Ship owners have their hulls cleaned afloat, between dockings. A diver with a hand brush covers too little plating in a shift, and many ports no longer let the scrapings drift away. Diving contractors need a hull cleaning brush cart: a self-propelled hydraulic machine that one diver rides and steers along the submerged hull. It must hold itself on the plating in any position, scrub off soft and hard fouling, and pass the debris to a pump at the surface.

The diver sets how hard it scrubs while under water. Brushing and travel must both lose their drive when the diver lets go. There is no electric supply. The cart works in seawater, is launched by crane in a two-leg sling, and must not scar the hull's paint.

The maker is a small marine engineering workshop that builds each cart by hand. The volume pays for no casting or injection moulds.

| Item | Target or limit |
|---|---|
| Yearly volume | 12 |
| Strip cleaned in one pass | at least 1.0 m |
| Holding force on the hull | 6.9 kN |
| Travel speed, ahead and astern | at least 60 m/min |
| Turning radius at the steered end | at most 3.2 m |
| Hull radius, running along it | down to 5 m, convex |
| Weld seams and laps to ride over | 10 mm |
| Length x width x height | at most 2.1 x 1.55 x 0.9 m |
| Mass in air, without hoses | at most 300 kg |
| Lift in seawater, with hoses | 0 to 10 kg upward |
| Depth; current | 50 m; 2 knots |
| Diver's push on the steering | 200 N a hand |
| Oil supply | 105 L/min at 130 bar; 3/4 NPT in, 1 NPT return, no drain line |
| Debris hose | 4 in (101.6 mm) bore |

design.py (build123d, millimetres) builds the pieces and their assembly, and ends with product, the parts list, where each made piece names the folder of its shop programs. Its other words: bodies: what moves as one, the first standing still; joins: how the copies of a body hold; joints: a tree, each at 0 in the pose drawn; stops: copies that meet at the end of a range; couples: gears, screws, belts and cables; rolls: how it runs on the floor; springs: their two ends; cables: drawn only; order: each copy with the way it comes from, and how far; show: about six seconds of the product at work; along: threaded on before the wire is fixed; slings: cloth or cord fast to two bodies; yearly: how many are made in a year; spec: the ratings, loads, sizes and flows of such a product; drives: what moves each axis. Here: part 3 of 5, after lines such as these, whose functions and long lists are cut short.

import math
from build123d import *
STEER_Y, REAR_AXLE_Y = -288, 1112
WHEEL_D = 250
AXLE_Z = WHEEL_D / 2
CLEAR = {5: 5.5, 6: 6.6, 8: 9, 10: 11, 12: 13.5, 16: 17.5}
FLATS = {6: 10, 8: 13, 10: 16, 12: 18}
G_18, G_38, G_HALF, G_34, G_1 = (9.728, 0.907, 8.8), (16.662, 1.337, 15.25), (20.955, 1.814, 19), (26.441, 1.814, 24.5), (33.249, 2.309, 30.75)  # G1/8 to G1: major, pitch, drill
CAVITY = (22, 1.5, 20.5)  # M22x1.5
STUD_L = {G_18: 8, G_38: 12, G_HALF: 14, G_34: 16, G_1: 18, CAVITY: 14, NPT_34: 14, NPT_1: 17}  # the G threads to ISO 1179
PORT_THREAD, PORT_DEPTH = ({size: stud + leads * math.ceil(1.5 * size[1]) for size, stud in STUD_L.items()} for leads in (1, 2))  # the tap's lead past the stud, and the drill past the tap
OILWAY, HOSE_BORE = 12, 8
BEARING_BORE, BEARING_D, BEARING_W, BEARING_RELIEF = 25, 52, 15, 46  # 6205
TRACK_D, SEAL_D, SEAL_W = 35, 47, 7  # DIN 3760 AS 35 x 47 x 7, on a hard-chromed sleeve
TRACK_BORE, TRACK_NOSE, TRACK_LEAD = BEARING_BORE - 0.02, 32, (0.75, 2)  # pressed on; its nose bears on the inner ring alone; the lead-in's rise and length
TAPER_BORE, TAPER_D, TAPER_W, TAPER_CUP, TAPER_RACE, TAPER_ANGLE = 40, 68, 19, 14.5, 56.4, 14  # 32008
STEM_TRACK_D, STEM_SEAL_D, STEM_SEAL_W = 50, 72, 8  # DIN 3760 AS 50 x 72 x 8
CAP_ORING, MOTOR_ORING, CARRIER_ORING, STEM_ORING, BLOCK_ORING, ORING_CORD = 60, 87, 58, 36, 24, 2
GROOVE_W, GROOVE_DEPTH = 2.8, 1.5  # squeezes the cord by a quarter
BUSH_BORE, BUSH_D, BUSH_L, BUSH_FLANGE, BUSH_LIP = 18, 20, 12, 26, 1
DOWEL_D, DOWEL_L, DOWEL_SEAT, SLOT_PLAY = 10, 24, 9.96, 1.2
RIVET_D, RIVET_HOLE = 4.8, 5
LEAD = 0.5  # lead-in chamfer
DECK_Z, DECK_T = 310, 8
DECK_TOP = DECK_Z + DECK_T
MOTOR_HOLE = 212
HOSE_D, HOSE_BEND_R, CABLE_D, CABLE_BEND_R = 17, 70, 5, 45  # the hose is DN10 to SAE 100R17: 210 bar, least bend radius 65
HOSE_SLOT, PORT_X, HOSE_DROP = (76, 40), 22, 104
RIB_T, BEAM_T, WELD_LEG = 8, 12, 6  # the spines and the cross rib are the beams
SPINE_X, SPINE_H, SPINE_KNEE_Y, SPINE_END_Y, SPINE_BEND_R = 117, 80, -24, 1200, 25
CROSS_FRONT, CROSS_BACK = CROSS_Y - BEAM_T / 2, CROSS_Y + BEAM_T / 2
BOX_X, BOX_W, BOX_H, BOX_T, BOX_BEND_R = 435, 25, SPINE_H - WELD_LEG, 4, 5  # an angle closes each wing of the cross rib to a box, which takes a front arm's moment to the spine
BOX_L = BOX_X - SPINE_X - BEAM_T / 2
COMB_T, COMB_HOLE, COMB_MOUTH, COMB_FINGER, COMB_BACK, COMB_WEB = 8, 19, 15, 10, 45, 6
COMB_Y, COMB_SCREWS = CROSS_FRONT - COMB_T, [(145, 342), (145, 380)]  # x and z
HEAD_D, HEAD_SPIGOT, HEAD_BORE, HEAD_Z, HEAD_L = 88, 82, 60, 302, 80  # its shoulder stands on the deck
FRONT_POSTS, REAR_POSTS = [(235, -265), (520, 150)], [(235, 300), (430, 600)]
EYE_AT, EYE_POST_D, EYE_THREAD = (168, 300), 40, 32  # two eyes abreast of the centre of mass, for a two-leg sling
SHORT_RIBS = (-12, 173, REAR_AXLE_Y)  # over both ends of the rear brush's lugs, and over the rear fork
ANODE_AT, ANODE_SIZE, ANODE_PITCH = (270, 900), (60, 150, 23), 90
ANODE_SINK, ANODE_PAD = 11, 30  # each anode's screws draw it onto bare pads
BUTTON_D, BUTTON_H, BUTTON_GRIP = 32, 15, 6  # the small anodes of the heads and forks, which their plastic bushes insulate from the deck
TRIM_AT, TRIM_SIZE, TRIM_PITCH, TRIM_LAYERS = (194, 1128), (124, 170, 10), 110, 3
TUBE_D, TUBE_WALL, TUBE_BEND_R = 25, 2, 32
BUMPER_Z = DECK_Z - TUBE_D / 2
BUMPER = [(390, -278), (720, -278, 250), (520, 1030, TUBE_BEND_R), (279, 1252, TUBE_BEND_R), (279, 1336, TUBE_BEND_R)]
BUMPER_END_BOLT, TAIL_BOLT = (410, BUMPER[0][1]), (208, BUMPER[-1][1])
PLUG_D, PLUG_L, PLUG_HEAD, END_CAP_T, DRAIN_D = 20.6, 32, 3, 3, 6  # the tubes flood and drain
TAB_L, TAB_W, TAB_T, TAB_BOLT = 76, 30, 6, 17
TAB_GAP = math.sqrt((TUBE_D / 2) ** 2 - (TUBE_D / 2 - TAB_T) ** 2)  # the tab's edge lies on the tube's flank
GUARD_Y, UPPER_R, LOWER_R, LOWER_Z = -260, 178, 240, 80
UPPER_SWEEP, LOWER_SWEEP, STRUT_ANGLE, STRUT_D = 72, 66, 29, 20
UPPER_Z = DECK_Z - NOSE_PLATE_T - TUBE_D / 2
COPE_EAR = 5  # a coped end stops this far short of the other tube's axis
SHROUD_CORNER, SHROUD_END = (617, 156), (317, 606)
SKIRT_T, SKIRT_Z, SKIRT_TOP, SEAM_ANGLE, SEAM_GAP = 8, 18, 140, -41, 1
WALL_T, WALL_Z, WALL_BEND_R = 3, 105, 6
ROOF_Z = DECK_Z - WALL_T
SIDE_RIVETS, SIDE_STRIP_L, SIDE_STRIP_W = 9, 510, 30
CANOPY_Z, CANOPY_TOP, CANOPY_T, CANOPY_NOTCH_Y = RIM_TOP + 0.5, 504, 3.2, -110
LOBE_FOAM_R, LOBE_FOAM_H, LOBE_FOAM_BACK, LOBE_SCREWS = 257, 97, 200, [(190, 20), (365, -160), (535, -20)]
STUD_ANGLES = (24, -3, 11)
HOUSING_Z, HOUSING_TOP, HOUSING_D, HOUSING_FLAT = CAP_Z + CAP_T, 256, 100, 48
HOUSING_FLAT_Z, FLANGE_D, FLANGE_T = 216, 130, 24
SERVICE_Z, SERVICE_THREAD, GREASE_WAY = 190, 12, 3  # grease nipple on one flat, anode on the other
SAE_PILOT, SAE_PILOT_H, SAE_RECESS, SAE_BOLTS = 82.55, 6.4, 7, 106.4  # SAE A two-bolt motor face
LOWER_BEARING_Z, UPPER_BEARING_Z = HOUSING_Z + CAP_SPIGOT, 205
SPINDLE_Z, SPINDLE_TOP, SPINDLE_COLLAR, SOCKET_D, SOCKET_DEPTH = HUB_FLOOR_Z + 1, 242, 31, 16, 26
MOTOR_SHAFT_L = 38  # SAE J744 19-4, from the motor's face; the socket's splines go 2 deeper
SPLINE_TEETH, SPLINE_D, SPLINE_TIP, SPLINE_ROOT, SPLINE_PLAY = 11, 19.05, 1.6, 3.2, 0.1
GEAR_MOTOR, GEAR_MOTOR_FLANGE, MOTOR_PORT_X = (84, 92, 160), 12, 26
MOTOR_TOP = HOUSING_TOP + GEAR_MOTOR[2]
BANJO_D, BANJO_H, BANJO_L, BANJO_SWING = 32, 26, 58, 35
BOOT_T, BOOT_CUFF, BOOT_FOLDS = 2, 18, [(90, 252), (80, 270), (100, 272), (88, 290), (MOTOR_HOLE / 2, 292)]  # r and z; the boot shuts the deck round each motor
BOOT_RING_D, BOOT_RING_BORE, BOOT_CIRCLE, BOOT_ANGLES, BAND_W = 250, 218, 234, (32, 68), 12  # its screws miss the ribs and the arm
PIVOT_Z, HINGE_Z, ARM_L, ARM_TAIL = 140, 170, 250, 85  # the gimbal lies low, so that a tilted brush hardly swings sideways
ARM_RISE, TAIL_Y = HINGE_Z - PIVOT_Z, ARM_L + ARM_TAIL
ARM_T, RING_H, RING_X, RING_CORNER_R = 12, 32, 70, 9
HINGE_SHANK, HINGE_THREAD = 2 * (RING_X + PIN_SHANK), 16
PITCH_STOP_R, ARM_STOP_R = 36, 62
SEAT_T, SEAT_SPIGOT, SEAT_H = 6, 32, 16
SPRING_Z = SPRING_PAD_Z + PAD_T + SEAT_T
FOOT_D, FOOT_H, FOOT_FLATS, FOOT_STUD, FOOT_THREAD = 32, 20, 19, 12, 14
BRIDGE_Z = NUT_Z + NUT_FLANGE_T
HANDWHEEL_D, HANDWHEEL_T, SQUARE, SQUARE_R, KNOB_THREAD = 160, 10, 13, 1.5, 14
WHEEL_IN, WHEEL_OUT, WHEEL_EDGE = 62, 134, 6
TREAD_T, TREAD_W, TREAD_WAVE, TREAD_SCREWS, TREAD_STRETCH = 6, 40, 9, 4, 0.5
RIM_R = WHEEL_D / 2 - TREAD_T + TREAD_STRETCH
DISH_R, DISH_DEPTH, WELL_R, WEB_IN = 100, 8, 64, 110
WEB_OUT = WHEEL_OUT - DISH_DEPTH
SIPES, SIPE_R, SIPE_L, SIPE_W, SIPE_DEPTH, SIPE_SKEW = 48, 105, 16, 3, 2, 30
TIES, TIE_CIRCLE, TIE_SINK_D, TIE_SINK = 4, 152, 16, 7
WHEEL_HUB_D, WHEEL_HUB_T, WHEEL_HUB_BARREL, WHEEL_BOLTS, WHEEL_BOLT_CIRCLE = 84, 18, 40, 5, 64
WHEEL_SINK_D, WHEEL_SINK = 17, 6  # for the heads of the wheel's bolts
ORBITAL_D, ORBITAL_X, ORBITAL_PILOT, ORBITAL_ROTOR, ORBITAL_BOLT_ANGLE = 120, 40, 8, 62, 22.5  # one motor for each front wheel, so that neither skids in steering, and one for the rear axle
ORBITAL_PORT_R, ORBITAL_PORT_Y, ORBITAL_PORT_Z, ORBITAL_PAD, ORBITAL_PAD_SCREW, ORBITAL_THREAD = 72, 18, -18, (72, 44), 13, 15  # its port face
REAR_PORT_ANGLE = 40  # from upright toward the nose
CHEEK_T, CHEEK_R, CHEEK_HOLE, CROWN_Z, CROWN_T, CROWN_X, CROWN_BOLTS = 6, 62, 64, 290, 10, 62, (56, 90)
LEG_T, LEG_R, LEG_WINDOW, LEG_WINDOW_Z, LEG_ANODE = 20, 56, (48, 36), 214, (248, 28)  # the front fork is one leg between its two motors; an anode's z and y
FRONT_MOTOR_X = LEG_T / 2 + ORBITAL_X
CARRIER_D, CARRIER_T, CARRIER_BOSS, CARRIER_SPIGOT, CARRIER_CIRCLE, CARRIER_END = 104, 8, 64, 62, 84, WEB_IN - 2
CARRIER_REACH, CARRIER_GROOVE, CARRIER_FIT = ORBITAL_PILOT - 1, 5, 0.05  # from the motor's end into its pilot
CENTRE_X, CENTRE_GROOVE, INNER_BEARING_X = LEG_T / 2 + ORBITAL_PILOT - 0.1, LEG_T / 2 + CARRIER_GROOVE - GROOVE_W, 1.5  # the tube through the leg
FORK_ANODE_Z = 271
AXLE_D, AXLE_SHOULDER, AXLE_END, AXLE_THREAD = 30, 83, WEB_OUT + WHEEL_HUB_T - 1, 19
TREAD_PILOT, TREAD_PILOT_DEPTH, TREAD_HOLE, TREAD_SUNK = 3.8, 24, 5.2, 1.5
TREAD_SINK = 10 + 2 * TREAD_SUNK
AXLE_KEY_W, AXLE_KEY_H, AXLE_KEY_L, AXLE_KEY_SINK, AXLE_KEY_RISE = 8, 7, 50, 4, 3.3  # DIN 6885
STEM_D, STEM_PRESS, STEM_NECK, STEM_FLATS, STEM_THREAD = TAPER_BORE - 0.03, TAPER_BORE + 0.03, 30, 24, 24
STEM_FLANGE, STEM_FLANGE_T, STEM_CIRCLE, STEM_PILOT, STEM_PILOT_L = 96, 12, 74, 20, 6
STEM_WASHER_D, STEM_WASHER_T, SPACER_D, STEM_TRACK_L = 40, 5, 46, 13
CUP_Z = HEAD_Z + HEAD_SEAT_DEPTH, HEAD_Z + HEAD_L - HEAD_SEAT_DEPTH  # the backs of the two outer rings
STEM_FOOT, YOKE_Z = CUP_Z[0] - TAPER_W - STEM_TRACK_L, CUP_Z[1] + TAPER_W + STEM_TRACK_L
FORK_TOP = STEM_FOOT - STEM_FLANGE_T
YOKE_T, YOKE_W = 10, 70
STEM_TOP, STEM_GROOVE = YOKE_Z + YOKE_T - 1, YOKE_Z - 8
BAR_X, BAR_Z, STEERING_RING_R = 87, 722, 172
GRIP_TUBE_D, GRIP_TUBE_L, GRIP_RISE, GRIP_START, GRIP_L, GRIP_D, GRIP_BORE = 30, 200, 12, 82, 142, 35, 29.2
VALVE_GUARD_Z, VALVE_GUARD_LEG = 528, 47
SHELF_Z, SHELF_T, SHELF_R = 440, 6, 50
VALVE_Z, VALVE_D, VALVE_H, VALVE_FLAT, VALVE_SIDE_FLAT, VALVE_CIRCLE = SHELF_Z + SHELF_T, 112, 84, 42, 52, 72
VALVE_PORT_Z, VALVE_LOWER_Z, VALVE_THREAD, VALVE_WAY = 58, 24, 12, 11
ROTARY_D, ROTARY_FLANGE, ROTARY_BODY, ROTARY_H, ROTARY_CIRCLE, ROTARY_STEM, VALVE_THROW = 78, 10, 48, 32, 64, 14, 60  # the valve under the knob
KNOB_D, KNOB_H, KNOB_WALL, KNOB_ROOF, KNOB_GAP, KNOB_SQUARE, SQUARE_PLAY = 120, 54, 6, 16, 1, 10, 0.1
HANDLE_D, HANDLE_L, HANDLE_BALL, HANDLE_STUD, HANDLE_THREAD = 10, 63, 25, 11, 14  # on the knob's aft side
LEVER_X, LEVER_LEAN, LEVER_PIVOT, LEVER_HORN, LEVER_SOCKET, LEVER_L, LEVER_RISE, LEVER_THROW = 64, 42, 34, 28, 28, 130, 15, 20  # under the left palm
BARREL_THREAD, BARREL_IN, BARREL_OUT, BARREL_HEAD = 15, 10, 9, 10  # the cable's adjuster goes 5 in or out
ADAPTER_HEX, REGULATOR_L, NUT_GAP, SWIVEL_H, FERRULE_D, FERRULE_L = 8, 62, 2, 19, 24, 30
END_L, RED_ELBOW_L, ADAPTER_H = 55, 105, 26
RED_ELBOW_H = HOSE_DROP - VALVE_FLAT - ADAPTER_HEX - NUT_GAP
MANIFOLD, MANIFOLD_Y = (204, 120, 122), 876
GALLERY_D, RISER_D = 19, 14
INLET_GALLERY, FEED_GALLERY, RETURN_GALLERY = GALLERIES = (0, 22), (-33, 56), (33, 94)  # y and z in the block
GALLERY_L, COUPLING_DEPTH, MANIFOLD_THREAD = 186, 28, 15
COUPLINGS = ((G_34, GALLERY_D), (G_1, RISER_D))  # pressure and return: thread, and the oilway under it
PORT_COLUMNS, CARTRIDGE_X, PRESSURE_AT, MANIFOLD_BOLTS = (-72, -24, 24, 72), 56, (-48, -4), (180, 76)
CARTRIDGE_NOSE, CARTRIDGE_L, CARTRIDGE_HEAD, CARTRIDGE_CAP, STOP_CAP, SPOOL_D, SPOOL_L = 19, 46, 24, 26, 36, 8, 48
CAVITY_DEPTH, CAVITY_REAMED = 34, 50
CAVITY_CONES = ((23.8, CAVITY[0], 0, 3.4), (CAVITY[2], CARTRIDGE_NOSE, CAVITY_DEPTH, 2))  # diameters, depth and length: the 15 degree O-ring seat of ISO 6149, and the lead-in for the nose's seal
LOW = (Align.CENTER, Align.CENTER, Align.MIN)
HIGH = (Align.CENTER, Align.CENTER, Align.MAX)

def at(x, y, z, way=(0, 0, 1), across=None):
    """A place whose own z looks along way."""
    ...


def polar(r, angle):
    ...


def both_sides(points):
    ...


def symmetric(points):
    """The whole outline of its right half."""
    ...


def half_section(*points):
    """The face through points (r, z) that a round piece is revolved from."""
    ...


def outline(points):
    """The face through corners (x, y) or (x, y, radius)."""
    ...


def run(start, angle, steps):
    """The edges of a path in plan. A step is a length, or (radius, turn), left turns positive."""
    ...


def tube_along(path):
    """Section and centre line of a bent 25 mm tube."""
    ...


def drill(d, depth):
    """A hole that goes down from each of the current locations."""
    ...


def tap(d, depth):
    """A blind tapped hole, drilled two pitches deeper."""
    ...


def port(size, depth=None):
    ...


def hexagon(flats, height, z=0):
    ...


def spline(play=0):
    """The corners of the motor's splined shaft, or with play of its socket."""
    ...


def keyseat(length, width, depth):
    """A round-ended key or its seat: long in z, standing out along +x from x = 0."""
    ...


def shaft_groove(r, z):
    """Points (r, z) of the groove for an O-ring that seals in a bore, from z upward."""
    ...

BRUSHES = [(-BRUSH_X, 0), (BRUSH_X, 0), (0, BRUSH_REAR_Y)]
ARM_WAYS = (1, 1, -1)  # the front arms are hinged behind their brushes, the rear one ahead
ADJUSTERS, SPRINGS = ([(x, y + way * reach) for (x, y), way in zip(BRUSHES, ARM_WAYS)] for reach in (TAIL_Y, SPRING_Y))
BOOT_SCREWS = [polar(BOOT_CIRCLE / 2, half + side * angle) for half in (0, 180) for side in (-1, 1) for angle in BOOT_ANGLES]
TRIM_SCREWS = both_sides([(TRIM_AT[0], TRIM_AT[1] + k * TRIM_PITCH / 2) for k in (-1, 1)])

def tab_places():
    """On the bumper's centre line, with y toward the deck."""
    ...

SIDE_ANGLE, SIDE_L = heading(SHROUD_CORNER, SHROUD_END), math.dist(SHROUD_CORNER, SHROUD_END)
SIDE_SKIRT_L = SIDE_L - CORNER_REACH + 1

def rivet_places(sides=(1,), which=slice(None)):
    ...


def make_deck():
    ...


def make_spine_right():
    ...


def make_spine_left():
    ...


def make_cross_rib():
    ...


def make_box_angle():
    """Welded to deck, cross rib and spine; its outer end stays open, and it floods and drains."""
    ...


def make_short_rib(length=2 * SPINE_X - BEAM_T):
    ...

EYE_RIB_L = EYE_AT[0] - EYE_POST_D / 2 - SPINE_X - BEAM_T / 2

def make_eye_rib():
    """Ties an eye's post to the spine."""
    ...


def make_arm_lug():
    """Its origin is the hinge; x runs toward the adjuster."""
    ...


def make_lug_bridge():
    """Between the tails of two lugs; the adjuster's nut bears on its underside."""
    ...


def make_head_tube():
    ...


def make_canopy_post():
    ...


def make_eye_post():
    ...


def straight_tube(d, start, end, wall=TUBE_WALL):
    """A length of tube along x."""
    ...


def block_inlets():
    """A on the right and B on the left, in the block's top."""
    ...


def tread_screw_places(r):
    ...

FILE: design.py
def wheel_section():
    r, bore = RIM_R, WHEEL_HUB_BARREL / 2 + 0.1
    return half_section((bore, WEB_IN), (WELL_R, WEB_IN), (WELL_R, WHEEL_IN + DISH_DEPTH), (DISH_R - 4, WHEEL_IN + DISH_DEPTH), (DISH_R, WHEEL_IN), (r - WHEEL_EDGE, WHEEL_IN),
                        (r, WHEEL_IN + WHEEL_EDGE), (r, WHEEL_OUT - WHEEL_EDGE), (r - WHEEL_EDGE, WHEEL_OUT), (DISH_R, WHEEL_OUT), (DISH_R - 4, WEB_OUT),
                        (bore + 1, WEB_OUT), (bore, WEB_OUT - 1))


WHEEL_SIDES = [at(0, 0, WHEEL_OUT, (0, 0, 1), (1, 0, 0)), at(0, 0, WHEEL_IN, (0, 0, -1), (1, 0, 0))]
SIPE = Vector(SIPE_R, 0), Vector(SIPE_R, 0) + polar(SIPE_L, SIPE_SKEW)


def make_wheel():
    with BuildPart() as wheel:
        revolve(wheel_section(), Axis.Z)
        with BuildSketch(*WHEEL_SIDES), PolarLocations(0, SIPES):
            SlotCenterPoint((SIPE[0] + SIPE[1]) / 2, SIPE[1], SIPE_W)
        extrude(amount=-SIPE_DEPTH, mode=Mode.SUBTRACT)
        with Locations(*WHEEL_SIDES), PolarLocations(TIE_CIRCLE / 2, TIES, 45):
            drill(TIE_SINK_D, DISH_DEPTH + TIE_SINK)
            drill(CLEAR[6], WHEEL_OUT - WHEEL_IN)
        with Locations(at(0, 0, WEB_IN, (0, 0, -1), (1, 0, 0))), PolarLocations(WHEEL_BOLT_CIRCLE / 2, WHEEL_BOLTS):
            drill(WHEEL_SINK_D, WHEEL_SINK)
            drill(CLEAR[8], WEB_OUT - WEB_IN)
        with Locations(*tread_screw_places(RIM_R)):
            drill(TREAD_PILOT, TREAD_PILOT_DEPTH)
    return wheel.part


def make_tread():
    """A rubber band that zigzags round the wheel. It is spliced endless and stretched on; its screws draw it down, and stay under its face."""
    r, step, middle = WHEEL_D / 2, 180 / TREAD_SCREWS, (WHEEL_IN + WHEEL_OUT) / 2
    half = (r + 10) * math.tan(math.radians(step / 2))
    rise = TREAD_WAVE * half / ((r - TREAD_T / 2) * math.sin(math.radians(step / 2)))
    with BuildPart() as tread:
        with Locations((0, 0, middle)):
            Cylinder(r, 2 * TREAD_W, rotation=(0, 0, step / 2))
            Cylinder(r - TREAD_T, 2 * TREAD_W, rotation=(0, 0, step / 2), mode=Mode.SUBTRACT)
        for k in range(2 * TREAD_SCREWS):
            for side in (-1, 1):
                edge, lean = middle + side * TREAD_W / 2, rise * (-1) ** k
                wedge = Face(Wire.make_polygon([(0, 0, edge), (r + 10, -half, edge - lean), (r + 10, half, edge + lean)]))
                extrude(Rot(0, 0, k * step) * wedge, TREAD_W, dir=(0, 0, side), mode=Mode.SUBTRACT)
        with Locations(*tread_screw_places(r + 1)):
            CounterSinkHole(TREAD_HOLE / 2, TREAD_SINK / 2 + 1, TREAD_T + 2, counter_sink_angle=90)
    return tread.part

# ================================================================ steering and speed valve
def stem_section():
    r, seat, flange, pilot, neck, foot, step = STEM_D / 2, STEM_PRESS / 2, STEM_FLANGE / 2, STEM_PILOT / 2, STEM_NECK / 2, FORK_TOP - STEM_PILOT_L, STEM_FOOT + STEM_TRACK_L - 1
    return half_section((0, foot), (pilot - LEAD, foot), (pilot, foot + LEAD), (pilot, FORK_TOP), (flange - LEAD, FORK_TOP), (flange, FORK_TOP + LEAD), (flange, STEM_FOOT - 1),
                        (flange - 1, STEM_FOOT), (seat, STEM_FOOT), (seat, step - 1), (r, step), *shaft_groove(r, STEM_GROOVE), (r, YOKE_Z - 2), (r - 1, YOKE_Z - LEAD),
                        (neck, YOKE_Z - LEAD), (neck, STEM_TOP - LEAD), (neck - LEAD, STEM_TOP), (0, STEM_TOP))


def make_stem():
    """Nothing is welded to it. Its bolt clamps yoke, collars, inner rings and spacer on its flange."""
    with BuildPart() as stem:
        revolve(stem_section(), Axis.Z)
        with Locations(*[(0, side * (STEM_FLATS / 2 + 5), YOKE_Z - LEAD) for side in (-1, 1)]):
            Box(STEM_D, 10, YOKE_T, align=LOW, mode=Mode.SUBTRACT)
        with Locations((0, 0, STEM_FOOT)), PolarLocations(STEM_CIRCLE / 2, 4, 45):
            drill(10, STEM_FLANGE_T)
        with Locations((0, 0, STEM_TOP)):
            tap(12, STEM_THREAD)
    return stem.part


def make_stem_collar():
    """The hard track of a lip seal. z = 0 bears on a bearing's inner ring, and goes into the seal first."""
    r, bore, (rise, lead) = STEM_TRACK_D / 2, TAPER_BORE / 2, TRACK_LEAD
    with BuildPart() as collar:
        revolve(half_section((bore + LEAD, 0), (r - rise, 0), (r, lead), (r, STEM_TRACK_L), (bore + LEAD, STEM_TRACK_L), (bore, STEM_TRACK_L - LEAD), (bore, 1.5)), Axis.Z)
    return collar.part


def make_stem_spacer():
    """Between the inner rings; it is faced at assembly until the bearings have 0 to 0.05 of play."""
    return plain_ring(TAPER_BORE + 0.2, SPACER_D, CUP_Z[1] - CUP_Z[0])


def make_stem_washer():
    return plain_ring(CLEAR[12], STEM_WASHER_D, STEM_WASHER_T)


def make_yoke():
    with BuildPart() as yoke:
        with BuildSketch(mode=Mode.PRIVATE) as seat:
            Circle(STEM_NECK / 2 + 0.15)
            Rectangle(STEM_D, STEM_FLATS + 0.3, mode=Mode.INTERSECT)
        with BuildSketch():
            add(outline(symmetric([(35, -YOKE_W / 2, 60), (BAR_X + 22, -20, 14), (BAR_X + 22, 20, 14), (35, YOKE_W / 2, 60)])))
            add(seat.sketch, mode=Mode.SUBTRACT)
            with GridLocations(2 * BAR_X, 0, 2, 1):
                Circle(7, mode=Mode.SUBTRACT)  # the posts flood and drain here
        extrude(amount=YOKE_T)
    return yoke.part


def make_handlebar_post():
    """Along x, from the mitre's middle down to the yoke."""
    with BuildPart() as tube:
        add(straight_tube(TUBE_D, -TUBE_D, BAR_Z - YOKE_Z - YOKE_T))
        split(bisect_by=Plane(origin=(0, 0, 0), z_dir=(1, -1, 0)), keep=Keep.TOP)
    return tube.part


SPOKE_COPE = STEERING_RING_R - BAR_X - 0.35  # the ring curves toward the spoke


def make_spoke():
    with BuildPart() as tube:
        add(straight_tube(TUBE_D, -TUBE_D, SPOKE_COPE - COPE_EAR))
        split(bisect_by=Plane(origin=(0, 0, 0), z_dir=(1, -1, 0)), keep=Keep.TOP)
        with Locations((SPOKE_COPE, 0)):
            Cylinder(TUBE_D / 2, 2 * TUBE_D, mode=Mode.SUBTRACT)
    return tube.part


RING_HALF_PATH = ((STEERING_RING_R, 0), 90, [(STEERING_RING_R, 180)])


def make_ring_half():
    with BuildPart() as half:
        sweep(*tube_along(RING_HALF_PATH))
        with Locations((0, STEERING_RING_R)):
            Cylinder(DRAIN_D / 2, TUBE_D, align=LOW, mode=Mode.SUBTRACT)
    return half.part


def make_grip_tube():
    with BuildPart() as tube:
        add(straight_tube(GRIP_TUBE_D, COPE_EAR, GRIP_TUBE_L))
        Cylinder(TUBE_D / 2, 2 * GRIP_TUBE_D, mode=Mode.SUBTRACT)
    return tube.part


VALVE_GUARD_PATH = ((-BAR_X, -COPE_EAR), -90, [VALVE_GUARD_LEG - COPE_EAR, (BAR_X, 180), VALVE_GUARD_LEG - COPE_EAR])


def make_valve_guard():
    with BuildPart() as guard:
        sweep(*tube_along(VALVE_GUARD_PATH))
        with GridLocations(2 * BAR_X, 0, 2, 1):
            Cylinder(TUBE_D / 2, 2 * TUBE_D, mode=Mode.SUBTRACT)
    return guard.part


def make_valve_shelf():
    with BuildPart() as shelf:
        with BuildSketch():
            add(outline(symmetric([(SHELF_R * 0.7, -SHELF_R * 0.9, 25), (BAR_X, -TUBE_D * 0.8), (BAR_X, TUBE_D * 0.8), (SHELF_R * 0.7, SHELF_R * 0.9, 25)])))
            with GridLocations(2 * BAR_X, 0, 2, 1):
                Circle(TUBE_D / 2 + 0.05, mode=Mode.SUBTRACT)
        extrude(amount=SHELF_T)
        with Locations((0, 0, SHELF_T)), PolarLocations(VALVE_CIRCLE / 2, 4):
            drill(CLEAR[6], SHELF_T)
    return shelf.part


def valve_ports():
    """The G1/2 ports, each with the depth of its oilway. A on the right and B on the left go straight through: ahead to the front motors, and aft to the rear one. Under them aft, T and P."""
    near, far = VALVE_FLAT - VALVE_WAY + HOSE_BORE / 2, VALVE_FLAT + VALVE_WAY + HOSE_BORE / 2
    ports = [*[(side, end, VALVE_PORT_Z, VALVE_FLAT) for side, end in ((1, -1), (-1, -1), (-1, 1), (1, 1))], (-1, 1, VALVE_LOWER_Z, far), (1, 1, VALVE_LOWER_Z, near)]
    return [(at(side * PORT_X, end * VALVE_FLAT, z, (0, end, 0), (0, 0, -1)), depth) for side, end, z, depth in ports]


def valve_crossings():
    """The plugged G1/8 drillings that join A, P, B and T to their risers, each with its depth. In that order round the axis, P lies opposite T."""
    ways = [(1, -1, VALVE_PORT_Z), (1, 1, VALVE_LOWER_Z), (-1, 1, VALVE_PORT_Z), (-1, -1, VALVE_LOWER_Z)]
    return [(at(side * VALVE_SIDE_FLAT, end * VALVE_WAY, z, (side, 0, 0)), VALVE_SIDE_FLAT - VALVE_WAY + HOSE_BORE / 2) for side, end, z in ways]


def valve_risers():
    """From the four ports in the rotary valve's face down to the crossings, each with its depth."""
    return [(at(math.copysign(VALVE_WAY, x), y, VALVE_H), VALVE_H - z) for x, y, z in (place.position for place, _ in valve_crossings())]


def make_valve_body():
    with BuildPart() as body:
        with BuildSketch():
            Circle(VALVE_D / 2)
            Rectangle(2 * VALVE_SIDE_FLAT, 2 * VALVE_FLAT, mode=Mode.INTERSECT)
        extrude(amount=VALVE_H)
        for size, holes in ((G_HALF, valve_ports()), (G_18, valve_crossings())):
            with Locations(*[place for place, _ in holes]):
                port(size)
        for place, depth in valve_ports() + valve_crossings() + valve_risers():
            with Locations(place):
                drill(HOSE_BORE, depth)
        for face, d in ((Rot(180, 0, 0), VALVE_CIRCLE), (Pos(0, 0, VALVE_H), ROTARY_CIRCLE)):
            with Locations(face), PolarLocations(d / 2, 4):
                tap(6, VALVE_THREAD)
    return body.part


KNOB_HANDLE = at(0, KNOB_D / 2, KNOB_H - KNOB_ROOF / 2, (0, 1, 0))


def make_speed_knob():
    r, room = KNOB_D / 2, KNOB_H - KNOB_ROOF
    with BuildPart() as knob:
        revolve(half_section((0, room), (r - KNOB_WALL, room), (r - KNOB_WALL, 0), (r - LEAD, 0), (r, LEAD), (r, KNOB_H - 3), (r - 3, KNOB_H), (0, KNOB_H)), Axis.Z)
        with Locations((0, 0, KNOB_H)):
            Box(KNOB_SQUARE + SQUARE_PLAY, KNOB_SQUARE + SQUARE_PLAY, KNOB_ROOF, align=HIGH, mode=Mode.SUBTRACT)
        with Locations(KNOB_HANDLE):
            tap(8, HANDLE_THREAD)
    return knob.part


def manifold_ports():
    """Each G1/2 port with the diameter and depth of its oilway: four feeds, four returns, and six that are plugged. Those are the risers from the sides of
    the stop valve, the make-up valve and the sequence valve, and the galleries' ends."""
    length, width, height = MANIFOLD
    risers = [(-CARTRIDGE_X, RETURN_GALLERY[0], INLET_GALLERY[1]), (0, RETURN_GALLERY[0], FEED_GALLERY[1]), (0, FEED_GALLERY[0], INLET_GALLERY[1])]
    return [*[(at(x, -width / 2, z, (0, -1, 0)), OILWAY, width / 2 + y) for y, z in (FEED_GALLERY, RETURN_GALLERY) for x in PORT_COLUMNS],
            *[(at(x, y, height), RISER_D, height - z) for x, y, z in risers], *[(at(length / 2, y, z, (1, 0, 0)), GALLERY_D, GALLERY_L) for y, z in GALLERIES]]


def manifold_couplings():
    return [at(*PRESSURE_AT, MANIFOLD[2]), at(CARTRIDGE_X, RETURN_GALLERY[0], MANIFOLD[2])]


def manifold_cavities():
    """The stop, relief and sequence valves have their noses in the inlet gallery; the make-up valve's is drilled on to the feed gallery."""
    seats = [(-CARTRIDGE_X, 1, INLET_GALLERY[1]), (CARTRIDGE_X, 1, INLET_GALLERY[1]), (0, -1, INLET_GALLERY[1]), (0, 1, FEED_GALLERY[1])]
    return [at(x, end * MANIFOLD[1] / 2, z, (0, end, 0), (0, 0, 1)) for x, end, z in seats]


def cavity(depth):
    """Takes a screw-in cartridge, which parts the oil at its nose from that at its side; the nose's bore is reamed."""
    port(CAVITY, CAVITY_DEPTH)
    drill(CARTRIDGE_NOSE, depth)
    for wide, narrow, down, length in CAVITY_CONES:
        with Locations((0, 0, -down)):
            Cone(narrow / 2, wide / 2, length, align=HIGH, mode=Mode.SUBTRACT)


def make_manifold():
    length, width, height = MANIFOLD
    with BuildPart() as block:
        Box(length, width, height, align=LOW)
        for place, d, depth in manifold_ports():
            with Locations(place):
                port(G_HALF)
                drill(d, depth)
        for place, (size, oilway) in zip(manifold_couplings(), COUPLINGS):
            with Locations(place):
                port(size, COUPLING_DEPTH)
                drill(oilway, height - INLET_GALLERY[1])
        with Locations(*manifold_cavities()):
            cavity(width / 2)
        with Locations(manifold_cavities()[-1]):
            drill(OILWAY, width / 2 - FEED_GALLERY[0])
        with Locations(Rot(180, 0, 0)), GridLocations(*MANIFOLD_BOLTS, 2, 2):
            tap(8, MANIFOLD_THREAD)
    return block.part


# ================================================================ bought parts
def shank(d, length):
    return half_section((0, 0), (d / 2, 0), (d / 2, 0.6 - length), (d / 2 - 0.6, -length), (0, -length))


def cap_screw(d, length):
    """ISO 4762."""
    with BuildPart() as screw:
        revolve(shank(d, length), Axis.Z)
        Cylinder(FLATS[d] / 2, d, align=LOW)
        add(hexagon(0.8 * d, d, 0.45 * d), mode=Mode.SUBTRACT)
    return screw.part


def button_screw(d, length):
    """ISO 7380."""
    with BuildPart() as screw:
        revolve(shank(d, length), Axis.Z)
        revolve(half_section((0, 0), (0.875 * d, 0), (0.875 * d, 0.1 * d), (0.68 * d, 0.37 * d), (0.4 * d, 0.55 * d), (0, 0.55 * d)), Axis.Z)
        add(hexagon(0.62 * d, d, 0.2 * d), mode=Mode.SUBTRACT)
    return screw.part


def sunk_screw(d, length, head=2.24):
    """ISO 10642, or with a smaller head a chipboard screw."""
    with BuildPart() as screw:
        revolve(half_section((0, 0), (head * d / 2, 0), (d / 2, (1 - head) * d / 2), (d / 2, 0.8 - length), (d / 2 - 0.8, -length), (0, -length)), Axis.Z)
        add(hexagon(0.6 * d, d, -0.4 * d), mode=Mode.SUBTRACT)
    return screw.part


def hex_bolt(d, length):
    """ISO 4017."""
    with BuildPart() as bolt:
        revolve(shank(d, length), Axis.Z)
        add(hexagon(FLATS[d], 0.66 * d))
    return bolt.part


def lock_nut(d):
    """ISO 7040."""
    with BuildPart() as nut:
        add(hexagon(FLATS[d], 0.85 * d))
        Cylinder(FLATS[d] * 0.46, 1.15 * d, align=LOW)
        Cylinder(d / 2, 1.15 * d, align=LOW, mode=Mode.SUBTRACT)
    return nut.part


def thin_nut(d):
    """ISO 4035."""
    with BuildPart() as nut:
        add(hexagon(FLATS[d], d / 2))
        Hole(d / 2)
    return nut.part


def plain_ring(bore, outside, height):
    with BuildPart() as ring:
        Cylinder(outside / 2, height, align=LOW)
        Cylinder(bore / 2, height, align=LOW, mode=Mode.SUBTRACT)
    return ring.part


def make_bearing_ring(inner):
    with BuildPart() as ring:
        add(plain_ring(*((BEARING_BORE, 33.6) if inner else (33.7, BEARING_D)), BEARING_W))
        chamfer(ring.edges().filter_by(GeomType.CIRCLE).group_by(SortBy.RADIUS)[0 if inner else -1], 0.6)
        with Locations((0, 0, BEARING_W / 2)):
            Torus(19.5, 4 if inner else 3.95, mode=Mode.SUBTRACT if inner else Mode.ADD)
    return ring.part


def make_taper_ring(inner):
    """z = 0 is the outer ring's back."""
    bore, r = TAPER_BORE / 2, TAPER_D / 2

    def race(z, play=0):
        return TAPER_RACE / 2 + z * math.tan(math.radians(TAPER_ANGLE)) - play, z

    cone = [(bore, 0), (bore + 3, 0), (bore + 3, 2), race(2, 0.04), race(TAPER_W - 3, 0.04), (bore + 7, TAPER_W - 3), (bore + 7, TAPER_W), (bore + 1, TAPER_W), (bore, TAPER_W - 1)]
    cup = [race(0), (r - 1, 0), (r, 1), (r, TAPER_CUP), race(TAPER_CUP)]
    with BuildPart() as ring:
        revolve(half_section(*(cone if inner else cup)), Axis.Z)
    return ring.part


def make_dowel():
    with BuildPart() as pin:
        Cylinder(DOWEL_D / 2, DOWEL_L, align=LOW)
        chamfer(pin.edges().filter_by(GeomType.CIRCLE), 1)
    return pin.part


def make_key(length, width, height):
    with BuildPart() as key:
        add(keyseat(length, width, height))
    return key.part


def make_oring(bore):
    with BuildPart() as ring:
        Torus((bore + ORING_CORD) / 2, ORING_CORD / 2)
    return ring.part


def make_shaft_seal(bore=TRACK_D, d=SEAL_D, w=SEAL_W):
    """Its open side, z = w, is turned to the sea."""
    r, out = bore / 2, d / 2
    with BuildPart() as seal:
        revolve(half_section((out - 0.5, 0), (out, 0.7), (out, w - 0.7), (out - 0.5, w), (out - 2, w), (out - 2, 2), (r + 2.2, 2), (r + 2.6, w - 1), (r + 1.6, w - 0.4), (r, 5), (r + 1.4, 1.6),
                             (r, 0.7), (r, 0.3), (r + 1.5, 0)), Axis.Z)
    return seal.part


def make_pivot_bush():
    with BuildPart() as bush:
        revolve(half_section((BUSH_BORE / 2, BUSH_LIP), (BUSH_FLANGE / 2, BUSH_LIP), (BUSH_FLANGE / 2, 0), (BUSH_D / 2, 0), (BUSH_D / 2, BUSH_LIP - BUSH_L + 0.8),
                             (BUSH_D / 2 - 0.3, BUSH_LIP - BUSH_L), (BUSH_BORE / 2, BUSH_LIP - BUSH_L)), Axis.Z)
    return bush.part


def make_rivet(grip):
    with BuildPart() as rivet:
        revolve(half_section((0, 1.4), (1.5, 1.4), (1.5, 2), (3.2, 1.6), (5, 0.7), (5, 0), (RIVET_D / 2, 0), (RIVET_D / 2, -grip), (3.5, -grip), (3.5, -grip - 2), (2.4, -grip - 4), (0, -grip - 4)), Axis.Z)
    return rivet.part


def make_brush_motor():
    """z = 0 is its SAE A face; the two G1/2 ports are in its back."""
    width, depth, height = GEAR_MOTOR
    with BuildPart() as motor:
        with BuildSketch():
            add(outline([(-FLANGE_D / 2 - 9, 0, 13), (0, -depth / 2 - 15, 48), (FLANGE_D / 2 + 9, 0, 13), (0, depth / 2 + 15, 48)]))
            with GridLocations(SAE_BOLTS, 0, 2, 1):
                Circle(13)
        extrude(amount=GEAR_MOTOR_FLANGE)
        with BuildSketch():
            RectangleRounded(width, depth, 18)
        extrude(amount=height)
        Cylinder(SAE_PILOT / 2 - 0.025, SAE_PILOT_H, align=HIGH)
        chamfer(motor.edges().group_by(Axis.Z)[0], LEAD)
        with Locations((0, 0, 40)):
            drill(SPLINE_D + 0.1, 40 + SAE_PILOT_H)
            drill(SPLINE_D + 14.1, 20)
        with Locations((0, 0, GEAR_MOTOR_FLANGE)), GridLocations(SAE_BOLTS, 0, 2, 1):
            drill(CLEAR[10], GEAR_MOTOR_FLANGE)
        with Locations((0, 0, height)), GridLocations(2 * MOTOR_PORT_X, 0, 2, 1):
            drill(G_HALF[0], PORT_THREAD[G_HALF])
    return motor.part


def make_brush_motor_shaft():
    r, shoulder = SPLINE_D / 2, SPINDLE_TOP + 1 - HOUSING_TOP
    with BuildPart() as shaft:
        revolve(half_section((0, shoulder), (r, shoulder), (r, 20.05), (r + 7, 20.05), (r + 7, 39.95), (0, 39.95)), Axis.Z)
        with BuildSketch(Plane.XY.offset(shoulder)):
            Polygon(*spline(), align=None)
        extrude(amount=-MOTOR_SHAFT_L - shoulder)
    return shaft.part


def make_boot():
    cuff, hole, rim = FLANGE_D / 2, MOTOR_HOLE / 2, BOOT_RING_D / 2
    fold = [(cuff, HOUSING_TOP - FLANGE_T + 1), (cuff, HOUSING_TOP - FLANGE_T + 1 + BOOT_CUFF), *BOOT_FOLDS, (hole, DECK_Z), (rim, DECK_Z)]
    inside = Wire.make_polygon(fold, close=False)
    with BuildPart() as boot:
        revolve(Plane.XZ * Face(inside.offset_2d(BOOT_T, kind=Kind.INTERSECTION, side=Side.RIGHT)), Axis.Z)
        with Locations(*[p + Vector(0, 0, DECK_Z) for p in BOOT_SCREWS]):
            drill(CLEAR[6], BOOT_T)
    return boot.part


def make_boot_clip():
    r = FLANGE_D / 2 + BOOT_T
    with BuildPart() as clip:
        Cylinder(r + 0.8, BAND_W, align=LOW)
        with Locations((0, -r - 5, BAND_W / 2)):
            Cylinder(BAND_W / 2, 24, rotation=(0, 90, 0))  # the worm
        Cylinder(r, BAND_W, align=LOW, mode=Mode.SUBTRACT)
    return clip.part


def make_grease_nipple():
    """DIN 71412 A M6."""
    with BuildPart() as piece:
        revolve(shank(6, 5.5), Axis.Z)
        add(hexagon(7, 3))
        revolve(half_section((0, 3), (3, 3), (2.45, 4.4), (2.45, 5.8), (3.25, 6.8), (3.25, 7.9), (1.6, 10.5), (0, 10.5)), Axis.Z)
    return piece.part


def make_thrust_pad():
    """z = 0 seats on the screw's end; the foot below it tilts and turns on a ball."""
    r = FOOT_D / 2
    with BuildPart() as pad:
        revolve(half_section((0, -FOOT_H), (r, -FOOT_H), (r, 4 - FOOT_H), (8, -9), (5, -9), (5, -6), (4, 0), (4, FOOT_STUD - 0.6), (3.4, FOOT_STUD), (0, FOOT_STUD)), Axis.Z)
        add(hexagon(FOOT_FLATS, 6, -6))
    return pad.part


def orbital_ports():
    """Side by side in the port face, which looks along x. Oil into the first turns the motor one way, and into the second the other."""
    return [at(ORBITAL_PORT_R, side * ORBITAL_PORT_Y, ORBITAL_PORT_Z, (1, 0, 0)) for side in (-1, 1)]


def orbital_pad_screws():
    return [at(ORBITAL_PORT_R, 0, ORBITAL_PORT_Z + side * ORBITAL_PAD_SCREW, (1, 0, 0)) for side in (-1, 1)]


def make_wheel_motor():
    with BuildPart() as motor:
        Cylinder(ORBITAL_D / 2, 2 * ORBITAL_X)
        with Locations((0, 0, ORBITAL_PORT_Z)):
            Box(ORBITAL_PORT_R, *ORBITAL_PAD, align=(Align.MIN, Align.CENTER, Align.CENTER))
        Cylinder(22.05, 2 * ORBITAL_X, mode=Mode.SUBTRACT)
        Cylinder(32.05, 30.2, mode=Mode.SUBTRACT)
        with Locations(*orbital_ports()):
            drill(G_HALF[0], PORT_THREAD[G_HALF])
        with Locations(*orbital_pad_screws()):
            drill(8, ORBITAL_THREAD)
        with Locations((0, 0, ORBITAL_X), Pos(0, 0, -ORBITAL_X) * Rot(180, 0, 0)):
            drill(CARRIER_SPIGOT, ORBITAL_PILOT)
            Cone(CARRIER_SPIGOT / 2, CARRIER_SPIGOT / 2 + 0.7, 1.5, align=HIGH, mode=Mode.SUBTRACT)
        with Locations((0, 0, ORBITAL_X)), PolarLocations(CARRIER_CIRCLE / 2, 4, ORBITAL_BOLT_ANGLE):
            drill(CLEAR[8], 2 * ORBITAL_X)
    return motor.part


def make_wheel_motor_rotor():
    with BuildPart() as rotor:
        Cylinder(22, ORBITAL_ROTOR)
        Cylinder(32, 30)
        Cylinder(AXLE_D / 2 + 0.02, ORBITAL_ROTOR, mode=Mode.SUBTRACT)
        Box(AXLE_D / 2 + AXLE_KEY_RISE, AXLE_KEY_W, ORBITAL_ROTOR, align=(Align.MIN, Align.CENTER, Align.CENTER), mode=Mode.SUBTRACT)
    return rotor.part


def nipple(size, flats, height):
    """The stud and hexagon of a fitting, seated at z = 0."""
    with BuildPart() as piece:
        revolve(shank(size[0], STUD_L[size]), Axis.Z)
        add(hexagon(flats, height))
    return piece.part


def make_port_adapter(length=ADAPTER_HEX, bore=HOSE_BORE):
    """A G1/2 stud below, a G3/8 cone for a swivel nut above."""
    with BuildPart() as adapter:
        add(nipple(G_HALF, 27, length))
        with Locations((0, 0, length)):
            Cylinder(G_38[0] / 2, STUD_L[G_38], align=LOW)
        Hole(bore / 2)
    return adapter.part


def make_regulator():
    return make_port_adapter(REGULATOR_L)


def swivel_nut():
    with BuildPart() as nut:
        add(hexagon(22, SWIVEL_H))
        Cylinder(G_38[0] / 2, STUD_L[G_38] - NUT_GAP, align=LOW, mode=Mode.SUBTRACT)
    return nut.part


def make_hose_end():
    with BuildPart() as end:
        add(swivel_nut())
        revolve(half_section((0, SWIVEL_H), (7, SWIVEL_H), (7, END_L - FERRULE_L - 2), (FERRULE_D / 2, END_L - FERRULE_L), (FERRULE_D / 2, END_L), (0, END_L)), Axis.Z)
        Hole(HOSE_BORE / 2)
    return end.part


def make_red_elbow():
    bend = 12
    with BuildPart() as elbow:
        add(swivel_nut())
        sweep(Face(Wire.make_circle(9, Plane.XY.offset(SWIVEL_H))), Wire([Plane.XZ * e for e in run((0, SWIVEL_H), 90, [RED_ELBOW_H - SWIVEL_H - bend, (bend, -90), RED_ELBOW_L - bend - 2])]))
        with Locations(at(RED_ELBOW_L, 0, RED_ELBOW_H, (1, 0, 0))):
            Cylinder(FERRULE_D / 2, FERRULE_L, align=HIGH)
    return elbow.part


def make_banjo():
    """With its two sealing rings; the hose leaves along x."""
    with BuildPart() as banjo:
        Cylinder(BANJO_D / 2, BANJO_H, align=LOW)
        with Locations(at(BANJO_L, 0, BANJO_H / 2, (1, 0, 0))):
            Cylinder(FERRULE_D / 2, FERRULE_L, align=HIGH)
            Cylinder(7, BANJO_L, align=HIGH)
        Hole(G_HALF[0] / 2 + 0.1)
    return banjo.part


def make_banjo_bolt():
    with BuildPart() as bolt:
        revolve(shank(G_HALF[0], BANJO_H + STUD_L[G_HALF]), Axis.Z)
        add(hexagon(27, 9))
        with Locations((0, 0, -6)):
            drill(OILWAY, BANJO_H + STUD_L[G_HALF])
    return bolt.part


def make_port_plug(size=G_HALF, collar=26, key=10):
    """DIN 908."""
    with BuildPart() as plug:
        revolve(shank(size[0], STUD_L[size]), Axis.Z)
        Cylinder(collar / 2, 4, align=LOW)
        add(hexagon(key, 6, -2), mode=Mode.SUBTRACT)
    return plug.part


def make_adapter(male, female, flats):
    """A parallel thread with a sealing ring below, an NPT port above."""
    with BuildPart() as adapter:
        add(nipple(male, flats, ADAPTER_H))
        with Locations((0, 0, ADAPTER_H)):
            drill(female[0], PORT_THREAD[female])
        Hole(male[0] / 2 - 4.5)
    return adapter.part


def make_coupling(size, flats, height):
    """ISO 7241 A nipple."""
    r = size[0] / 2
    with BuildPart() as coupling:
        add(nipple(size, flats, 28))
        revolve(half_section((0, 28), (r + 1, 28), (r + 1, height - 24), (r - 1, height - 22), (r - 1, height - 18), (r + 1, height - 16), (r + 1, height - 10), (r - 2, height - 8),
                             (r - 2, height), (0, height)), Axis.Z)
        Hole(r - 6)
    return coupling.part


def make_cartridge(cap=CARTRIDGE_CAP, spool=False):
    """Its cap covers the setting screw, or holds the end of the cable that pulls its spool."""
    with BuildPart() as cartridge:
        add(nipple(CAVITY, 27, CARTRIDGE_HEAD))
        Cylinder(CARTRIDGE_NOSE / 2 - 2.5, CARTRIDGE_L, align=HIGH)
        with Locations((0, 0, 8 - CARTRIDGE_L)):
            Cylinder(CARTRIDGE_NOSE / 2 - 0.03, 8, align=HIGH)
        Cylinder(9, CARTRIDGE_HEAD + cap, align=LOW)
        if spool:
            with Locations((0, 0, CARTRIDGE_HEAD + cap)):
                drill(SPOOL_D + 0.1, CARTRIDGE_HEAD + cap)
    return cartridge.part


def make_stop_spool():
    with BuildPart() as spool:
        Cylinder(SPOOL_D / 2, SPOOL_L, align=LOW)
    return spool.part


BARREL = at(-LEVER_SOCKET, 0, LEVER_PIVOT + LEVER_HORN, (-1, 0, 0))


def make_cable_adjuster():
    """The cable's sheath sits in its head."""
    with BuildPart() as barrel, Locations((0, 0, BARREL_OUT)):
        Cylinder(4, BARREL_IN + BARREL_OUT, align=HIGH)
        add(hexagon(FLATS[6], BARREL_HEAD))
        Hole(CABLE_D / 2 + 0.1)
    return barrel.part


def make_lever_bracket():
    """About the grip's tube, which lies along x."""
    top = LEVER_PIVOT + LEVER_HORN
    with BuildPart() as bracket:
        Cylinder(GRIP_TUBE_D / 2 + 2, 16, rotation=(0, 90, 0))
        with BuildSketch(Plane.XZ):
            Polygon((-8, 0), (8, 0), (8, LEVER_PIVOT + 8), (-12, top + 7), (-LEVER_SOCKET, top + 7), (-LEVER_SOCKET, top - 7), (-8, LEVER_PIVOT - 10), align=None)
        extrude(amount=8, both=True)
        with Locations((-8, 0, LEVER_PIVOT - 10)):
            Box(20, 8.2, 2 * LEVER_HORN, align=(Align.MIN, Align.CENTER, Align.MIN), mode=Mode.SUBTRACT)
        with Locations((0, 0, LEVER_PIVOT)):
            Cylinder(2.5, 16, rotation=(90, 0, 0))
        with Locations(BARREL):
            drill(8, BARREL_THREAD)
            drill(CABLE_D + 0.2, LEVER_SOCKET)
        Cylinder(GRIP_TUBE_D / 2, 20, rotation=(0, 90, 0), mode=Mode.SUBTRACT)
    return bracket.part


def make_stop_lever():
    """Its origin is the pivot; its horn pulls the cable."""
    tip = polar(LEVER_L, LEVER_RISE)
    with BuildPart() as lever:
        with BuildSketch(Plane.XZ):
            Circle(7)
            SlotCenterPoint(tip / 2, tip, 6)
            SlotCenterPoint((0, LEVER_HORN / 2), (0, 0), 8)
            Circle(2.55, mode=Mode.SUBTRACT)
        extrude(amount=4, both=True)
    return lever.part


def make_speed_valve():
    """z = 0 is the face that seals on the valve body."""
    with BuildPart() as valve:
        Cylinder(ROTARY_D / 2, ROTARY_FLANGE, align=LOW)
        with PolarLocations(ROTARY_CIRCLE / 2, 4):
            Hole(CLEAR[6] / 2)
        Cylinder(ROTARY_BODY / 2, ROTARY_H, align=LOW)
        with Locations((0, 0, ROTARY_H)):
            drill(ROTARY_STEM + 0.1, 20)
    return valve.part


def make_speed_spindle():
    seat = KNOB_GAP + KNOB_H - KNOB_ROOF
    with BuildPart() as spindle:
        with Locations((0, 0, seat)):
            Cylinder(ROTARY_STEM / 2, seat - ROTARY_H + 20, align=HIGH)
        with BuildSketch(Plane.XY.offset(seat)):
            RectangleRounded(KNOB_SQUARE, KNOB_SQUARE, 1)
        extrude(amount=KNOB_ROOF - 0.5)
        with Locations((0, 0, seat + KNOB_ROOF - 0.5)):
            drill(6, KNOB_THREAD)
    return spindle.part


def make_knob_handle():
    with BuildPart() as handle:
        revolve(shank(8, HANDLE_STUD), Axis.Z)
        Cylinder(HANDLE_D / 2, HANDLE_L, align=LOW)
        with Locations((0, 0, HANDLE_L)):
            Sphere(HANDLE_BALL / 2)
    return handle.part


def make_grip():
    r, bore, tip = GRIP_D / 2, GRIP_BORE / 2, GRIP_L - 17
    with BuildPart() as grip:
        with BuildSketch(Plane.XZ):
            with BuildLine():
                Polyline((0, GRIP_L), (0, GRIP_TUBE_L - GRIP_START), (bore, GRIP_TUBE_L - GRIP_START), (bore, 0), (r + 2.5, 0), (r + 2.5, 4), (r - 0.5, 5), (r, tip - 12), (r + 2, tip - 11),
                         (r + 2, tip - 7), (r + 1, tip - 6), (r + 1, tip - 1.5))
                RadiusArc((r + 1, tip - 1.5), (0, GRIP_L), -r - 1)
            make_face()
        revolve(axis=Axis.Z)
    return grip.part


def make_eye_bolt():
    """DIN 580 M16."""
    with BuildPart() as bolt:
        revolve(shank(16, 27), Axis.Z)
        revolve(half_section((0, 0), (17.5, 0), (17.5, 5.4), (4, 12), (0, 12)), Axis.Z)
        with Locations(Location((0, 0, 31), (90, 0, 0))):
            Torus(24, 7)
    return bolt.part


def make_anode():
    with BuildPart() as anode:
        with BuildSketch():
            SlotOverall(ANODE_SIZE[1], ANODE_SIZE[0], rotation=90)
        extrude(amount=ANODE_SIZE[2], taper=10)
        with Locations((0, 0, ANODE_SIZE[2])), GridLocations(0, ANODE_PITCH, 1, 2):
            CounterBoreHole(CLEAR[8] / 2, 9, ANODE_SINK)
    return anode.part


def make_button_anode():
    with BuildPart() as anode:
        Cone(BUTTON_D / 2, BUTTON_D / 2 - 2, BUTTON_H, align=LOW)
        with Locations((0, 0, BUTTON_H)):
            CounterBoreHole(CLEAR[6] / 2, 6, BUTTON_H - BUTTON_GRIP)
    return anode.part


# ================================================================ places of the copies
UP, DOWN, SIDES = (0, 0, 1), (0, 0, -1), (-1, 1)
HEADS = [Location((x, y, 0), (0, 0, 0 if way > 0 else 180)) for (x, y), way in zip(BRUSHES, ARM_WAYS)]
SPINS = [Location((x, y, 0), (0, 0, angle)) for (x, y), angle in zip(BRUSHES, STUD_ANGLES)]
AXLES = [at(0, y, AXLE_Z, (1, 0, 0), (0, 0, 1)) for y in (STEER_Y, REAR_AXLE_Y)]
ENDS = [at(0, y, AXLE_Z, (side, 0, 0), (0, 0, 1)) for y in (STEER_Y, REAR_AXLE_Y) for side in SIDES]
STEER, FLIP = Pos(0, STEER_Y, 0), Rot(0, 180, 0)
VALVE_AT, MANIFOLD_AT, BLOCK_AT = STEER * Pos(0, 0, VALVE_Z), Pos(0, MANIFOLD_Y, DECK_TOP), STEER * Pos(0, -ORBITAL_PORT_R, AXLE_Z)
REAR_TURN = Rot(0, 0, REAR_PORT_ANGLE)
ROTORS = [*[end * Pos(0, 0, FRONT_MOTOR_X) for end in ENDS[:2]], AXLES[1]]
MOTORS = [ROTORS[0] * Rot(0, 0, -90), ROTORS[1] * Rot(0, 0, 90), ROTORS[2] * REAR_TURN]  # the front ones lie end for end, with their port faces ahead
CARRIERS = [*[motor * Pos(0, 0, -FRONT_MOTOR_X) for motor in MOTORS[:2]], MOTORS[2] * Rot(0, 0, 2 * ORBITAL_BOLT_ANGLE) * Rot(180, 0, 0), MOTORS[2]]
CUPS = [STEER * Pos(0, 0, CUP_Z[0]) * FLIP, STEER * Pos(0, 0, CUP_Z[1])]
TABS = [place * Pos(0, TAB_GAP + TAB_BOLT) for place in tab_places()]

ROLL_PINS = [head * at(0, side * HOUSING_FLAT, PIVOT_Z, (0, side, 0)) for head in HEADS for side in SIDES]
PITCH_PINS = [head * at(side * RING_X, 0, PIVOT_Z, (side, 0, 0), (0, 1, 0)) for head in HEADS for side in SIDES]
HINGE_EYES, LIFT_STOPS = ([Pos(0, 0, ARM_RISE) * place * Pos(x, 0, 0) for place in PITCH_PINS] for x in (ARM_L, ARM_L - ARM_STOP_R))
HINGE_PINS = [at(x - side * HINGE_SHANK / 2, y + way * ARM_L, HINGE_Z, (side, 0, 0)) for (x, y), way, side in zip(BRUSHES, ARM_WAYS, (1, -1, 1))]  # the front ones draw out inboard
SEATS = [*[Pos(x, y, SPRING_Z - SEAT_T) for x, y in SPRINGS], *[at(x, y, DECK_Z, DOWN) for x, y in SPRINGS]]
BUTTONS = [*[head * at(0, -HOUSING_FLAT, SERVICE_Z, (0, -1, 0)) for head in HEADS], *[end * Pos(LEG_ANODE[0] - AXLE_Z, LEG_ANODE[1], LEG_T / 2) for end in ENDS[:2]],
           *[end * Pos(FORK_ANODE_Z - AXLE_Z, 0, ORBITAL_X + CHEEK_T) for end in ENDS[2:]]]
SKIRT_RIVETS, STRIP_RIVETS = rivet_places(SIDES, slice(-SIDE_RIVETS)), rivet_places(SIDES, slice(-SIDE_RIVETS, None))
BUMPER_PLUGS = [at(side * BUMPER[0][0], BUMPER[0][1], BUMPER_Z, (-side, 0, 0), (0, 0, 1)) for side in SIDES]
HOOP_CAPS = [Pos(0, GUARD_Y, z) * at(*polar(r, side * angle - 90), polar(side, side * angle)) for r, angle, z in ((UPPER_R, UPPER_SWEEP, UPPER_Z), (LOWER_R, LOWER_SWEEP, LOWER_Z)) for side in SIDES]
COMBS = [at(0, COMB_Y, 0, (0, 1, 0), (-1, 0, 0)), at(0, COMB_Y + COMB_T, 0, (0, -1, 0), (1, 0, 0))]
GRIPS = [STEER * at(side * STEERING_RING_R, 0, BAR_Z, (0, 1, 0), (side * polar(1, GRIP_RISE).X, 0, polar(1, GRIP_RISE).Y)) for side in SIDES]
LEVER = GRIPS[0] * Pos(LEVER_X, 0, 0) * Rot(LEVER_LEAN - 90, 0, 0)
BANJOS = [Pos(x + side * MOTOR_PORT_X, y, MOTOR_TOP) * Rot(0, 0, angle) for (x, y), angle in zip(BRUSHES, (-BANJO_SWING, 180 + BANJO_SWING, -90)) for side in SIDES]
MANIFOLD_PORTS = [MANIFOLD_AT * place for place, _, _ in manifold_ports()]
VALVE_PORTS, VALVE_PLUGS = ([VALVE_AT * place for place, _ in holes] for holes in (valve_ports(), valve_crossings()))
STOP_VALVE, RELIEF_VALVE, SEQUENCE_VALVE, MAKE_UP_VALVE = (MANIFOLD_AT * place for place in manifold_cavities())
PRESSURE_IN, RETURN_OUT = (MANIFOLD_AT * place for place in manifold_couplings())
WHEEL_PORTS = [*[BLOCK_AT * place for place in block_inlets()], *[MOTORS[2] * place for place in orbital_ports()]]  # A and B at the front, A and B at the rear
ADAPTERS, REGULATORS = WHEEL_PORTS[:2] + VALVE_PORTS + MANIFOLD_PORTS[4:8], MANIFOLD_PORTS[:4]
WHEEL_ENDS, VALVE_ENDS, RETURN_ENDS = ([place * Pos(0, 0, ADAPTER_HEX + NUT_GAP) for place in ports] for ports in (WHEEL_PORTS, VALVE_PORTS, MANIFOLD_PORTS[4:8]))
PRESSURE_ENDS = [place * Pos(0, 0, REGULATOR_L + NUT_GAP) for place in REGULATORS]


def circle_of(d, count, z, way=(0, 0, 1), start=0):
    return [at(*tuple(polar(d / 2, start + k * 360 / count))[:2], z, way) for k in range(count)]


def grid_of(size, y, z, way=(0, 0, 1)):
    return [at(a * size[0] / 2, y + b * size[1] / 2, z, way) for a in SIDES for b in SIDES]


def strut_place(side):
    out = polar(1, -90 + side * STRUT_ANGLE)
    low, high = out * LOWER_R + Vector(0, GUARD_Y, LOWER_Z), out * UPPER_R + Vector(0, GUARD_Y, UPPER_Z)
    return at(*low, polar(1, side * STRUT_ANGLE), high - low)


def side_skirt_place(side):
    middle, out = Vector(*SHROUD_END) - polar(SIDE_SKIRT_L / 2, SIDE_ANGLE) - polar(SKIRT_T, SIDE_ANGLE - 90), polar(1, SIDE_ANGLE - 90)
    return at(side * middle.X, middle.Y, SKIRT_Z, (side * out.X, out.Y, 0), (-out.Y, side * out.X, 0))


def mirrored_pair(z, thickness):
    """A flat piece on the left, turned over, and on the right."""
    return [Pos(0, 0, z + thickness) * FLIP, Pos(0, 0, z)]


def copies(piece, places):
    return [place * piece for place in places]


def in_each(frames, places):
    return [frame * place for frame in frames for place in places]


if __name__ == "__main__":
    inner, outer = make_bearing_ring(True), make_bearing_ring(False)
    seal, long_rivet = make_shaft_seal(), make_rivet(SKIRT_T + 2 * WALL_T)
    nut_6, nut_8, washer_8, wide_6, wide_8 = lock_nut(6), lock_nut(8), plain_ring(8.4, 16, 1.6), plain_ring(6.4, 18, 1.6), plain_ring(8.4, 24, 2)
    spindle_bearings = in_each(SPINS, [Pos(0, 0, LOWER_BEARING_Z), Pos(0, 0, UPPER_BEARING_Z)])
    axle_bearings = in_each(ENDS, [Pos(0, 0, AXLE_SHOULDER)]) + in_each(ENDS[:2], [Pos(0, 0, INNER_BEARING_X)])
    carrier_rings = [*in_each(MOTORS[:2] + CARRIERS[2:], [Pos(0, 0, ORBITAL_X - CARRIER_GROOVE + GROOVE_W / 2)]), *in_each(ENDS[:2], [Pos(0, 0, CENTRE_GROOVE + GROOVE_W / 2)])]
    rear_bolts = circle_of(CARRIER_CIRCLE, 4, ORBITAL_X + CHEEK_T + CARRIER_T, start=ORBITAL_BOLT_ANGLE)
    posts, hub_face, knob_top = both_sides(FRONT_POSTS + REAR_POSTS), WEB_OUT + WHEEL_HUB_T, VALVE_H + KNOB_GAP + KNOB_H
    bumper_bolts = both_sides([BUMPER_END_BOLT])
    tail_bolts = both_sides([TAIL_BOLT])
    comb_screws = [at(x, COMB_Y, z, (0, -1, 0)) for x, z in both_sides(COMB_SCREWS)]
    lobe_screws = [at(x, y, ROOF_Z - LOBE_FOAM_H, DOWN) for x, y in both_sides(LOBE_SCREWS)]
    trim_screws = [Pos(x, y, DECK_TOP + TRIM_LAYERS * TRIM_SIZE[2]) for x, y in TRIM_SCREWS]
    assembly = Compound(children=[
        Pos(0, 0, DECK_Z) * make_deck(),  # Deck-1
        Pos(0, 0, DECK_TOP) * make_spine_left(),  # Left spine-1
        Pos(0, 0, DECK_TOP) * make_spine_right(),  # Right spine-1
        at(0, CROSS_BACK, DECK_TOP, (0, -1, 0), (1, 0, 0)) * make_cross_rib(),  # Cross rib-1
        *copies(make_box_angle(), [Pos(side * (BOX_X - BOX_L / 2), CROSS_BACK, DECK_TOP) for side in SIDES]),  # Box angle
        *copies(make_short_rib(), [at(0, y + RIB_T / 2, DECK_TOP, (0, -1, 0), (1, 0, 0)) for y in SHORT_RIBS]),  # Short rib
        *copies(make_arm_lug(), in_each(HEADS, [at(x, ARM_L, HINGE_Z, (1, 0, 0), (0, 1, 0)) for x in (-RING_X, RING_X - ARM_T)])),  # Arm lug
        *copies(make_lug_bridge(), [Pos(x, y, BRIDGE_Z) for x, y in ADJUSTERS]),  # Lug bridge
        STEER * Pos(0, 0, HEAD_Z) * make_head_tube(),  # Head tube-1
        *copies(make_canopy_post(), [Pos(x, y, DECK_TOP) for x, y in posts]),  # Canopy post
        *copies(make_eye_post(), [Pos(x, y, DECK_TOP) for x, y in both_sides([EYE_AT])]),  # Eye post
        *copies(make_eye_rib(), [at(side * (SPINE_X + (BEAM_T + EYE_RIB_L) / 2), EYE_AT[1] + RIB_T / 2, DECK_TOP, (0, -1, 0), (1, 0, 0)) for side in SIDES]),  # Eye rib
        *copies(make_eye_bolt(), [Pos(x, y, CANOPY_TOP + 2) for x, y in both_sides([EYE_AT])]),  # Lifting eye
